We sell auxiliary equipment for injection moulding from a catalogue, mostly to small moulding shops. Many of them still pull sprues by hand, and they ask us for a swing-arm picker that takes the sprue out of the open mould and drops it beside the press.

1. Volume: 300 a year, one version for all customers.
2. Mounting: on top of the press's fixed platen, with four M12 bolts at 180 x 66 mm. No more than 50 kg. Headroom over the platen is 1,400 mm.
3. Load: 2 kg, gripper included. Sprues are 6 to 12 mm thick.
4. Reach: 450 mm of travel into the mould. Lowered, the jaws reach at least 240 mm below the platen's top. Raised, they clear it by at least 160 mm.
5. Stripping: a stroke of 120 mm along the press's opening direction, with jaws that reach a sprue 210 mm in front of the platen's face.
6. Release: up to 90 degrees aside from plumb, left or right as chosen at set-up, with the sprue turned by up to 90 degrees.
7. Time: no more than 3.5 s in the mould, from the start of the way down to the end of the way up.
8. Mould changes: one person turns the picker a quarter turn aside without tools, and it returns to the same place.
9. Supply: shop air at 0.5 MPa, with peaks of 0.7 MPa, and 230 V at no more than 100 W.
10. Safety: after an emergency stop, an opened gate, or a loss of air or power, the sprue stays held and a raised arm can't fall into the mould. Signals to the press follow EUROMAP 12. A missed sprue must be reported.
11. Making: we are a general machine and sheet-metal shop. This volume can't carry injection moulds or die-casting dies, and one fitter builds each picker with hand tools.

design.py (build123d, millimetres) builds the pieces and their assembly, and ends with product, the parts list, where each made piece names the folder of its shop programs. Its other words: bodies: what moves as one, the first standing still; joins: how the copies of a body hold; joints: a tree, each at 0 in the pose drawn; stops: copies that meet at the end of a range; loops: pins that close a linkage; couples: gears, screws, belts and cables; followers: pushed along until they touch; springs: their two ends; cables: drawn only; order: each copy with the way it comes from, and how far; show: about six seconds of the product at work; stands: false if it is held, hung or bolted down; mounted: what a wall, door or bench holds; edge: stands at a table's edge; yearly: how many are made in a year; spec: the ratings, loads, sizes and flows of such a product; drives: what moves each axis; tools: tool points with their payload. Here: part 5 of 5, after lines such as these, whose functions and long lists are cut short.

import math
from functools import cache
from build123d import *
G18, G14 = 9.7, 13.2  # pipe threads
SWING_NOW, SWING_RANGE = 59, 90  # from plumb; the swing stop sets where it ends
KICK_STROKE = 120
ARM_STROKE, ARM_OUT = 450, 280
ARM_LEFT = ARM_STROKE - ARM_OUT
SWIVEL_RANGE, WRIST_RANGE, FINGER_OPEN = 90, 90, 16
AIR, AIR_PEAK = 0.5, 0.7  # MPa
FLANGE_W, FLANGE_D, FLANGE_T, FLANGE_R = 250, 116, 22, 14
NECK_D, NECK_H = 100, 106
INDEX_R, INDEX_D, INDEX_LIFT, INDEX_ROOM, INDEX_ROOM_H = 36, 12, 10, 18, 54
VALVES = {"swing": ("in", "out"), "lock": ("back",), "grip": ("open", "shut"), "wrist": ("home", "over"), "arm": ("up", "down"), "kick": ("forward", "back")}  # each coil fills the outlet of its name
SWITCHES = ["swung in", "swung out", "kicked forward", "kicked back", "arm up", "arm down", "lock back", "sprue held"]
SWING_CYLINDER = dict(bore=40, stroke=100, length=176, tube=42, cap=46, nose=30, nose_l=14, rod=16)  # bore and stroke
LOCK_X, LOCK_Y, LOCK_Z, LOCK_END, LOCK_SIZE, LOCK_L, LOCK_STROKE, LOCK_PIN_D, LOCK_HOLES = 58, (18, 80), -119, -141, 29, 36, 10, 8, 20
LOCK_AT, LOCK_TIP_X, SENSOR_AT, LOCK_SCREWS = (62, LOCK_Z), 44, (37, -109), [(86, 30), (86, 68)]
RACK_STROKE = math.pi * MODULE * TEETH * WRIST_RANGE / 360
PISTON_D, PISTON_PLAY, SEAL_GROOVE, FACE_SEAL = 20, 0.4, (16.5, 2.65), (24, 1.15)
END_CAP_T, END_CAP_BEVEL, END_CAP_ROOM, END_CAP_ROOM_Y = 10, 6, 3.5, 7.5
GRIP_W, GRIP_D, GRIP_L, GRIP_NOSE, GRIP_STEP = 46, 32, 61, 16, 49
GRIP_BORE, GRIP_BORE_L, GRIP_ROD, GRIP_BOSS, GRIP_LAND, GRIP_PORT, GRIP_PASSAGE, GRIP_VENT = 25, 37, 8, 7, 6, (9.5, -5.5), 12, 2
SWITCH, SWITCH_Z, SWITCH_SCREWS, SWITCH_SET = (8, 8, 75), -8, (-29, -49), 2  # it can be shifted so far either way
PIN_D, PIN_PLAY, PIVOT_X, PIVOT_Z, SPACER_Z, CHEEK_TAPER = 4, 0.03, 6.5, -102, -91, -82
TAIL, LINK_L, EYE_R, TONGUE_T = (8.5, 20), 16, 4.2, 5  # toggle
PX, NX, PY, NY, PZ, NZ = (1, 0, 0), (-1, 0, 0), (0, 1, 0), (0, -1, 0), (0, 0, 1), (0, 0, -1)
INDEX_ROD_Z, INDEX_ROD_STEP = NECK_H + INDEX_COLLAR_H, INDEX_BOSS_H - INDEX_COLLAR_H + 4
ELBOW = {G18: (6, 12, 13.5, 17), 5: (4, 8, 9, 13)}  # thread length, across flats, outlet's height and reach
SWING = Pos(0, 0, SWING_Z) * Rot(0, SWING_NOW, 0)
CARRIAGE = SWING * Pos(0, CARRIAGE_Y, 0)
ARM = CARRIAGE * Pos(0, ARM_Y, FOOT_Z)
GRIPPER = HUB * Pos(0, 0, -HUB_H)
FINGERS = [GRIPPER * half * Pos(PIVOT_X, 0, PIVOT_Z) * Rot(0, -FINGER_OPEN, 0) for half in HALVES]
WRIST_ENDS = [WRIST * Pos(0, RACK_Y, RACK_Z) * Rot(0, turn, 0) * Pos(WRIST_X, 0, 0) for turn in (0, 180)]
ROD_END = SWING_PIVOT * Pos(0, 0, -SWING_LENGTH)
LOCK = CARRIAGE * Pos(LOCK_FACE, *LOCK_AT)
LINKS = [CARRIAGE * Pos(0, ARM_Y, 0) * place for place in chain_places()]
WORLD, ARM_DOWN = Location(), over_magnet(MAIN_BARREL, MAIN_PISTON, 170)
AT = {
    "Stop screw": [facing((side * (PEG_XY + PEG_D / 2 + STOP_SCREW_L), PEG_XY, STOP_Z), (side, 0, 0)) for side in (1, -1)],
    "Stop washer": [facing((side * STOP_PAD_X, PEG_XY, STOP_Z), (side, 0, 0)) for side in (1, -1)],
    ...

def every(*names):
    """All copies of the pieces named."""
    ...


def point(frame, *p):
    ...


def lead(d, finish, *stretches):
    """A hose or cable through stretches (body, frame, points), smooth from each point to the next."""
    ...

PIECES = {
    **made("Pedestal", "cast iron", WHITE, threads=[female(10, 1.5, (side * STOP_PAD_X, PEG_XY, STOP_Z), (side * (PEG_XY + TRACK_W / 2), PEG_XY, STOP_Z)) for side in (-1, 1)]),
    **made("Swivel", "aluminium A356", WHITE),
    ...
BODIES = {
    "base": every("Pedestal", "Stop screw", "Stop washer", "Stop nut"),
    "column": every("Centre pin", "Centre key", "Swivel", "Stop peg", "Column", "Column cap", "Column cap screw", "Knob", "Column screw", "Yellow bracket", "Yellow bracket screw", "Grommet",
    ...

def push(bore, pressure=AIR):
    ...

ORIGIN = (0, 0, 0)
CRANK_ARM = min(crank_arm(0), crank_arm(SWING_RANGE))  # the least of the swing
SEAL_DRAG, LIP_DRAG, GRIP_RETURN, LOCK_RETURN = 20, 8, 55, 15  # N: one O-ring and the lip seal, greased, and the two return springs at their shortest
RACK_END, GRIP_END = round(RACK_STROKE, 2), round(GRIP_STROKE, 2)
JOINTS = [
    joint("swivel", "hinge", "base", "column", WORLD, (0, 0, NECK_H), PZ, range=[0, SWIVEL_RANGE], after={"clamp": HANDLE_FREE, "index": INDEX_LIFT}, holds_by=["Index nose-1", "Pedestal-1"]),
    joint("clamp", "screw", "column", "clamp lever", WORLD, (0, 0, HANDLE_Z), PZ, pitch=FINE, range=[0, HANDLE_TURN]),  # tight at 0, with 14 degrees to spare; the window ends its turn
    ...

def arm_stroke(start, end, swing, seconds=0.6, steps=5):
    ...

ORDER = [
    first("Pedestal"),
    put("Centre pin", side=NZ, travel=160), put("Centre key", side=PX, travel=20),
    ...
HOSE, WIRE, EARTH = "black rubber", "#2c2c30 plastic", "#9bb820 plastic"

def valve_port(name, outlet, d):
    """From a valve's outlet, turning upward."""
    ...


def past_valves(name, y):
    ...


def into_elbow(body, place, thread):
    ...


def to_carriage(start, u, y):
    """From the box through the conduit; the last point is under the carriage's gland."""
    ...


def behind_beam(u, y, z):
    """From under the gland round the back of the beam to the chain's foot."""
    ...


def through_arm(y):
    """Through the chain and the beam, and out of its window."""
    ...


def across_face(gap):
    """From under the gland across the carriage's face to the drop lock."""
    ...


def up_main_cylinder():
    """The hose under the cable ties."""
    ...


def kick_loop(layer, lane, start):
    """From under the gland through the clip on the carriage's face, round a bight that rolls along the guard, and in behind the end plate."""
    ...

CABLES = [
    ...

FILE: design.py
    lead(6, HOSE, *to_carriage([valve_port("arm", "up", 6)], -4, -8), ("carriage", CARRIAGE, (-100, 23, 34), (-98, 0, 56), (-78, 4, 80)), into_elbow("carriage", AT["Main elbow"][0], G18)),
    lead(6, HOSE, *to_carriage([valve_port("arm", "down", 6)], 3, 8.5), ("carriage", CARRIAGE, (-90, 82, 36), (-66, 106, 52), (-38, 90, 76)), up_main_cylinder(), into_elbow("carriage", AT["Main elbow"][1], G18)),
    lead(3, WIRE, *to_carriage(past_valves("arm down", 92), -1, 1.5), ("carriage", CARRIAGE, (-92, 76, 42), (-70, 94, 58), (-50, 78, 90), (-46, 69, 140)),
         ("carriage", ARM_DOWN, (15, 0, -36), (15, 0, -18))),

    lead(6, HOSE, *to_carriage([valve_port("kick", "forward", 6)], -8.7, -3.6), *kick_loop(0, -1, (-106, 26, 35)), ("kick frame", SWING, (24, -516, 22)), into_elbow("kick frame", AT["Kick elbow"][0], G18)),
    lead(6, HOSE, *to_carriage([valve_port("kick", "back", 6)], -8.5, 3), *kick_loop(0, 1, (-108, 30, 24)), ("kick frame", SWING, (23, -557, 19)), into_elbow("kick frame", AT["Kick elbow"][1], G18)),
    *[lead(3, WIRE, *to_carriage(past_valves(name, y), u, v), *kick_loop(4.7, lane, (-102, 30, 30)), ("kick frame", place, (22, 12 * lane, -40), (15, 0, -24), (15, 0, -18)))
      for name, y, u, v, lane, place in zip(SWITCHES[2:], (80, 84), (-3.5, -4), (-2, 7), (1, -1), AT["Kick switch"])],

    lead(4, HOSE, *to_carriage([valve_port("lock", "back", 4)], 2.5, -9), across_face(0), ("carriage", CARRIAGE, (100, 4, -112), (100, 26, -132)), into_elbow("carriage", AT["Small elbow"][0], 5)),
    lead(3, WIRE, *to_carriage(past_valves("arm up", 88), 7, -6), across_face(2.6), ("carriage", CARRIAGE, (103, 6, -94), (104, 26, -107), (93, *SENSOR_AT), (90, *SENSOR_AT))),
    lead(3, WIRE, *to_carriage(past_valves("lock back", 100), -0.2, -3.6), across_face(-2.6), ("carriage", CARRIAGE, (98, 2, -96), (101, 18, -112)),
         ("carriage", LOCK, (LOCK_L - 6, -LOCK_SIZE / 2 - 8, 7.25), (LOCK_L - 6, -LOCK_SIZE / 2 - 1, 7.25))),

    *[lead(4, HOSE, *to_carriage([valve_port("wrist", outlet, 4)], u, y), behind_beam(u, y, z), *through_arm(side), ("arm", ARM, (2.4 * side, 25, -10)), into_elbow("arm", elbow, 5))
      for outlet, elbow, (u, y, z, side) in zip(VALVES["wrist"], AT["Wrist elbow"], ((8.5, 4, 42, 6.3), (9.5, -0.5, 38, -6.3)))],
    lead(4, HOSE, *to_carriage([valve_port("grip", "shut", 4)], 4, 2), behind_beam(4, 2, 34), *through_arm(2.1), ("arm", ARM, (2, 30, -30)), ("gripper", GRIPPER, (22, 44, 16), (36, 34, -2)), into_elbow("gripper", AT["Small elbow"][1], 5)),
    lead(3, WIRE, *to_carriage(past_valves("sprue held", 96), 3, -3), behind_beam(3, -3, 30), *through_arm(-2.1), ("arm", ARM, (-2, 30, -30)),
         ("gripper", GRIPPER, (8, 44, -8), (GRIP_W / 2 + SWITCH[0] / 2, 12, -34), (GRIP_W / 2 + SWITCH[0] / 2, SWITCH[1] / 2 - 1, -36))),
]

product = {
    "name": "Pneumatic swing-arm sprue picker",
    "yearly": 300,
    "pieces": PIECES,
    "bodies": BODIES,
    # Every screw and nut on the swinging links, and the index nose and lever, go in with medium thread locker; those of the set stops and dampers stay dry.
    # The column's four knobs are drawn to 20 N m with a key, and go in with medium thread locker too.
    # The swivel's thrust face, the index nose, the lock's pin, the wrist's teeth, the toggle, and all seals with their bores go in with lithium grease.
    "joins": [
        ["Stop peg-1", "Swivel-1", "press"], ["Lever cap-1", "Index lever-1", "press"],
        ["Grommet-1", "Column-1", "snap"], ["Box grommet-1", "Column-1", "snap"], ["Beam grommet-1", "Beam-1", "snap"], ["Mains inlet-1", "Box chassis-1", "snap"],
        ["Pivot clip-1", "Cylinder stud-1", "snap"], ["Pivot clip-2", "Crank pin-1", "snap"],
        # These are clinched: the sheet flows into their grooves
        *[[copy, "Box chassis-1", "press"] for copy in every("Clinch nut", "Manifold standoff", "Board standoff", "Earth stud-1", "Earth stud-2")], ["Earth stud-3", "Box cover-1", "press"],
        *[[copy, "Column-1", "stake"] for copy in every("Rivet nut", "Buffer rivet nut")],
        ["Swing bearing inner-1", "Swing shaft-1", "press"], ["Tail bearing inner-1", "Swing shaft-1", "press"], ["Housing circlip-1", "Bearing housing-1", "snap"],
        *[[copy, "Wrist piston-1", "snap"] for copy in every("Guide band")], ["Rod bush-1", "Gripper body-1", "press"], ["Gripper magnet-1", "Gripper piston-1", "glue"],
        *[[copy, "Wrist housing-1", "press"] for copy in every("Wrist bearing outer")], *[[copy, "Wrist pinion-1", "press"] for copy in every("Wrist bearing inner")],
        ["Crosshead-1", "Swing shaft-1", "clamp"], ["Rear stop-1", "Kick rod-2", "clamp"], *[["Crossbar-1", rod, "clamp"] for rod in every("Kick rod")],
        *[[copy, "Carriage-1", "snap"] for copy in every("Circlip")],
        *[[copy, "Swing cylinder-1", "snap"] for copy in every("Swing switch")], *[[copy, "Kick cylinder-1", "snap"] for copy in every("Kick switch")],
        ["Arm down switch-1", "Main cylinder-1", "snap"], *[[copy, "Main cylinder-1", "tie"] for copy in every("Cable tie")],
        *[[copy, "Cheek-1", "press"] for copy in every("Pivot pin")],
        ["Link pin-1", "Finger-1", "press"], ["Link pin-2", "Finger-2", "press"], ["Link pin-3", "Gripper piston-1", "press"],
    ],
    "joints": JOINTS,
    "stops": [
        {"joint": "swivel", "at": 0, "between": ["Stop peg-1", "Stop screw-1"]}, {"joint": "swivel", "at": SWIVEL_RANGE, "between": ["Stop peg-1", "Stop screw-2"]},
        {"joint": "index", "at": 0, "between": ["Index nose-1", "Pedestal-1"]}, {"joint": "index", "at": INDEX_LIFT, "between": ["Index lever-1", "Column-1"]},
        {"joint": "depth stop", "at": ARM_LEFT, "between": ["Depth stop-1", "Tail bracket-1"]},
        {"joint": "swing", "at": SWING_RANGE - SWING_NOW, "between": ["Swing stop-1", "Swing damper-1"]},
        {"joint": "kick", "at": 0, "between": ["Carriage-1", "Stop collar-1"]}, {"joint": "kick", "at": KICK_STROKE, "between": ["Stop collar-2", "Rear stop-1"]},
        {"joint": "arm", "at": ARM_LEFT, "between": ["Depth stop-1", "Stop collar-3"]}, {"joint": "arm", "at": -ARM_OUT, "between": ["Foot plate-1", "Stop collar-4"]},
        {"joint": "grip", "at": 0, "between": ["Gripper piston-1", "Gripper hub-1"]}, {"joint": "grip", "at": GRIP_END, "between": ["Finger tip-1", "Finger tip-2"]},
        {"joint": "wrist piston", "at": 0, "between": ["Wrist piston-1", "Wrist bumper-2"]}, {"joint": "wrist piston", "at": RACK_END, "between": ["Wrist piston-1", "Wrist bumper-1"]},
    ],
    "loops": [
        {"between": ["swing rod", "kick frame"], "at": point(ROD_END, *ORIGIN), "axis": list(PY)},
        {"between": ["chain 1", "carriage"], "at": point(LINKS[0], *ORIGIN), "axis": list(PY)},
        *[{"between": [f"{side} link", f"{side} finger"], "at": point(finger, TAIL[0], 0, TAIL[1]), "axis": list(PY)} for side, finger in zip(("right", "left"), FINGERS)],
    ],
    "couples": [{"follows": "wrist", "drive": "wrist piston", "ratio": WRIST_RANGE / RACK_STROKE, "between": ["Wrist pinion-1", "Wrist piston-1"]}],
    "followers": [
        {"joint": "front plunger", "between": ["Damper plunger-1", "Carriage-1"], "toward": 1},
        {"joint": "rear plunger", "between": ["Damper plunger-2", "Rear stop-1"], "toward": 1},
        {"joint": "arm plunger", "between": ["Damper plunger-3", "Depth stop-1"], "toward": 1},
        {"joint": "up plunger", "between": ["Damper plunger-4", "Foot plate-1"], "toward": 1},
        {"joint": "swing plunger", "between": ["Swing plunger-1", "Swing stop-1"], "toward": 1},
    ],
    "springs": [
        {"copy": "Index spring-1", "from": ["column", [-INDEX_R, 0, NECK_H + INDEX_ROOM_H]], "to": ["index pin", [-INDEX_R, 0, INDEX_ROD_Z]]},
        {"copy": "Gripper spring-1", "from": ["gripper", point(GRIPPER, 0, 0, -GRIP_BORE_L)], "to": ["gripper piston", point(GRIPPER, 0, 0, -GRIP_BOSS - GRIP_LAND)]},
    ],
    "drives": [
        {"joint": "swing", "by": ["Swing cylinder-1", "Swing rod-1"], "rated": round(push(SWING_CYLINDER["bore"]) * CRANK_ARM), "peak": round(push(SWING_CYLINDER["bore"], AIR_PEAK) * CRANK_ARM), "speed": 130},
        {"joint": "kick", "by": ["Kick cylinder-1", "Kick piston rod-1"], "rated": push(20) - push(8), "peak": push(20, AIR_PEAK) - push(8, AIR_PEAK), "speed": 400},
        {"joint": "arm", "by": ["Main cylinder-1", "Main rod-1"], "rated": push(20) - push(8), "peak": push(20, AIR_PEAK) - push(8, AIR_PEAK), "speed": 1500},
        {"joint": "drop lock", "by": ["Lock cylinder-1", "Lock pin-1"], "rated": push(16) - push(8) - LOCK_RETURN, "peak": push(16, AIR_PEAK) - push(8, AIR_PEAK) - LOCK_RETURN, "speed": 300},
        {"joint": "wrist piston", "by": ["Wrist housing-1", "Wrist piston-1"], "rated": push(PISTON_D) - 2 * SEAL_DRAG, "peak": push(PISTON_D, AIR_PEAK) - 2 * SEAL_DRAG, "speed": 50},  # 1.05 N m, throttled to 320 degrees a second at the wrist
        {"joint": "grip", "by": ["Gripper body-1", "Gripper piston-1"], "rated": push(GRIP_BORE) - LIP_DRAG - GRIP_RETURN, "peak": push(GRIP_BORE, AIR_PEAK) - LIP_DRAG - GRIP_RETURN, "speed": 80},
    ],
    "tools": [{"on": "Gripper body-1", "at": point(GRIPPER, 0, 0, PIVOT_Z - 60), "payload_kg": 2}],  # the rating includes the gripper; here it comes on top
    "cables": CABLES,
    "order": ORDER,
    "show": [
        *arm_stroke(0, -ARM_OUT, 0),
        {"move": {"swing": -SWING_NOW, "kick": KICK_STROKE}, "seconds": 0.7},
        *arm_stroke(-ARM_OUT, 0, -SWING_NOW),
        {"move": {"kick": 0}, "seconds": 0.5},
        {"move": {"grip": GRIP_END}, "seconds": 0.3},
        {"move": {"kick": KICK_STROKE}, "seconds": 0.5},
        *arm_stroke(0, -ARM_OUT, -SWING_NOW),
        {"move": {"swing": 0, "kick": 0, "wrist piston": RACK_END}, "seconds": 0.7},
        *arm_stroke(-ARM_OUT, 0, 0),
        {"move": {"grip": 0}, "seconds": 0.3},
        {"move": {"wrist piston": 0}, "seconds": 0.4},
    ],
    "stands": False,
    "mounted": ["Pedestal-1"],
    "edge": [0, -1, FLANGE_D / 2 + 2],
    "spec": {"grams": 36000, "volts": 230, "watts": 100,
             "flows": [{"of": "air", "bar": 10 * AIR_PEAK, "in": point(elbow, ELBOW[5][3] - 2, 0, ELBOW[5][2]), "out": room, "bore": 2}
                       for elbow, room in zip([*AT["Wrist elbow"], AT["Small elbow"][1]], [*[point(end, 2, END_CAP_ROOM_Y, 0) for end in WRIST_ENDS], point(GRIPPER, 8.5, 0, -2)])]},
}
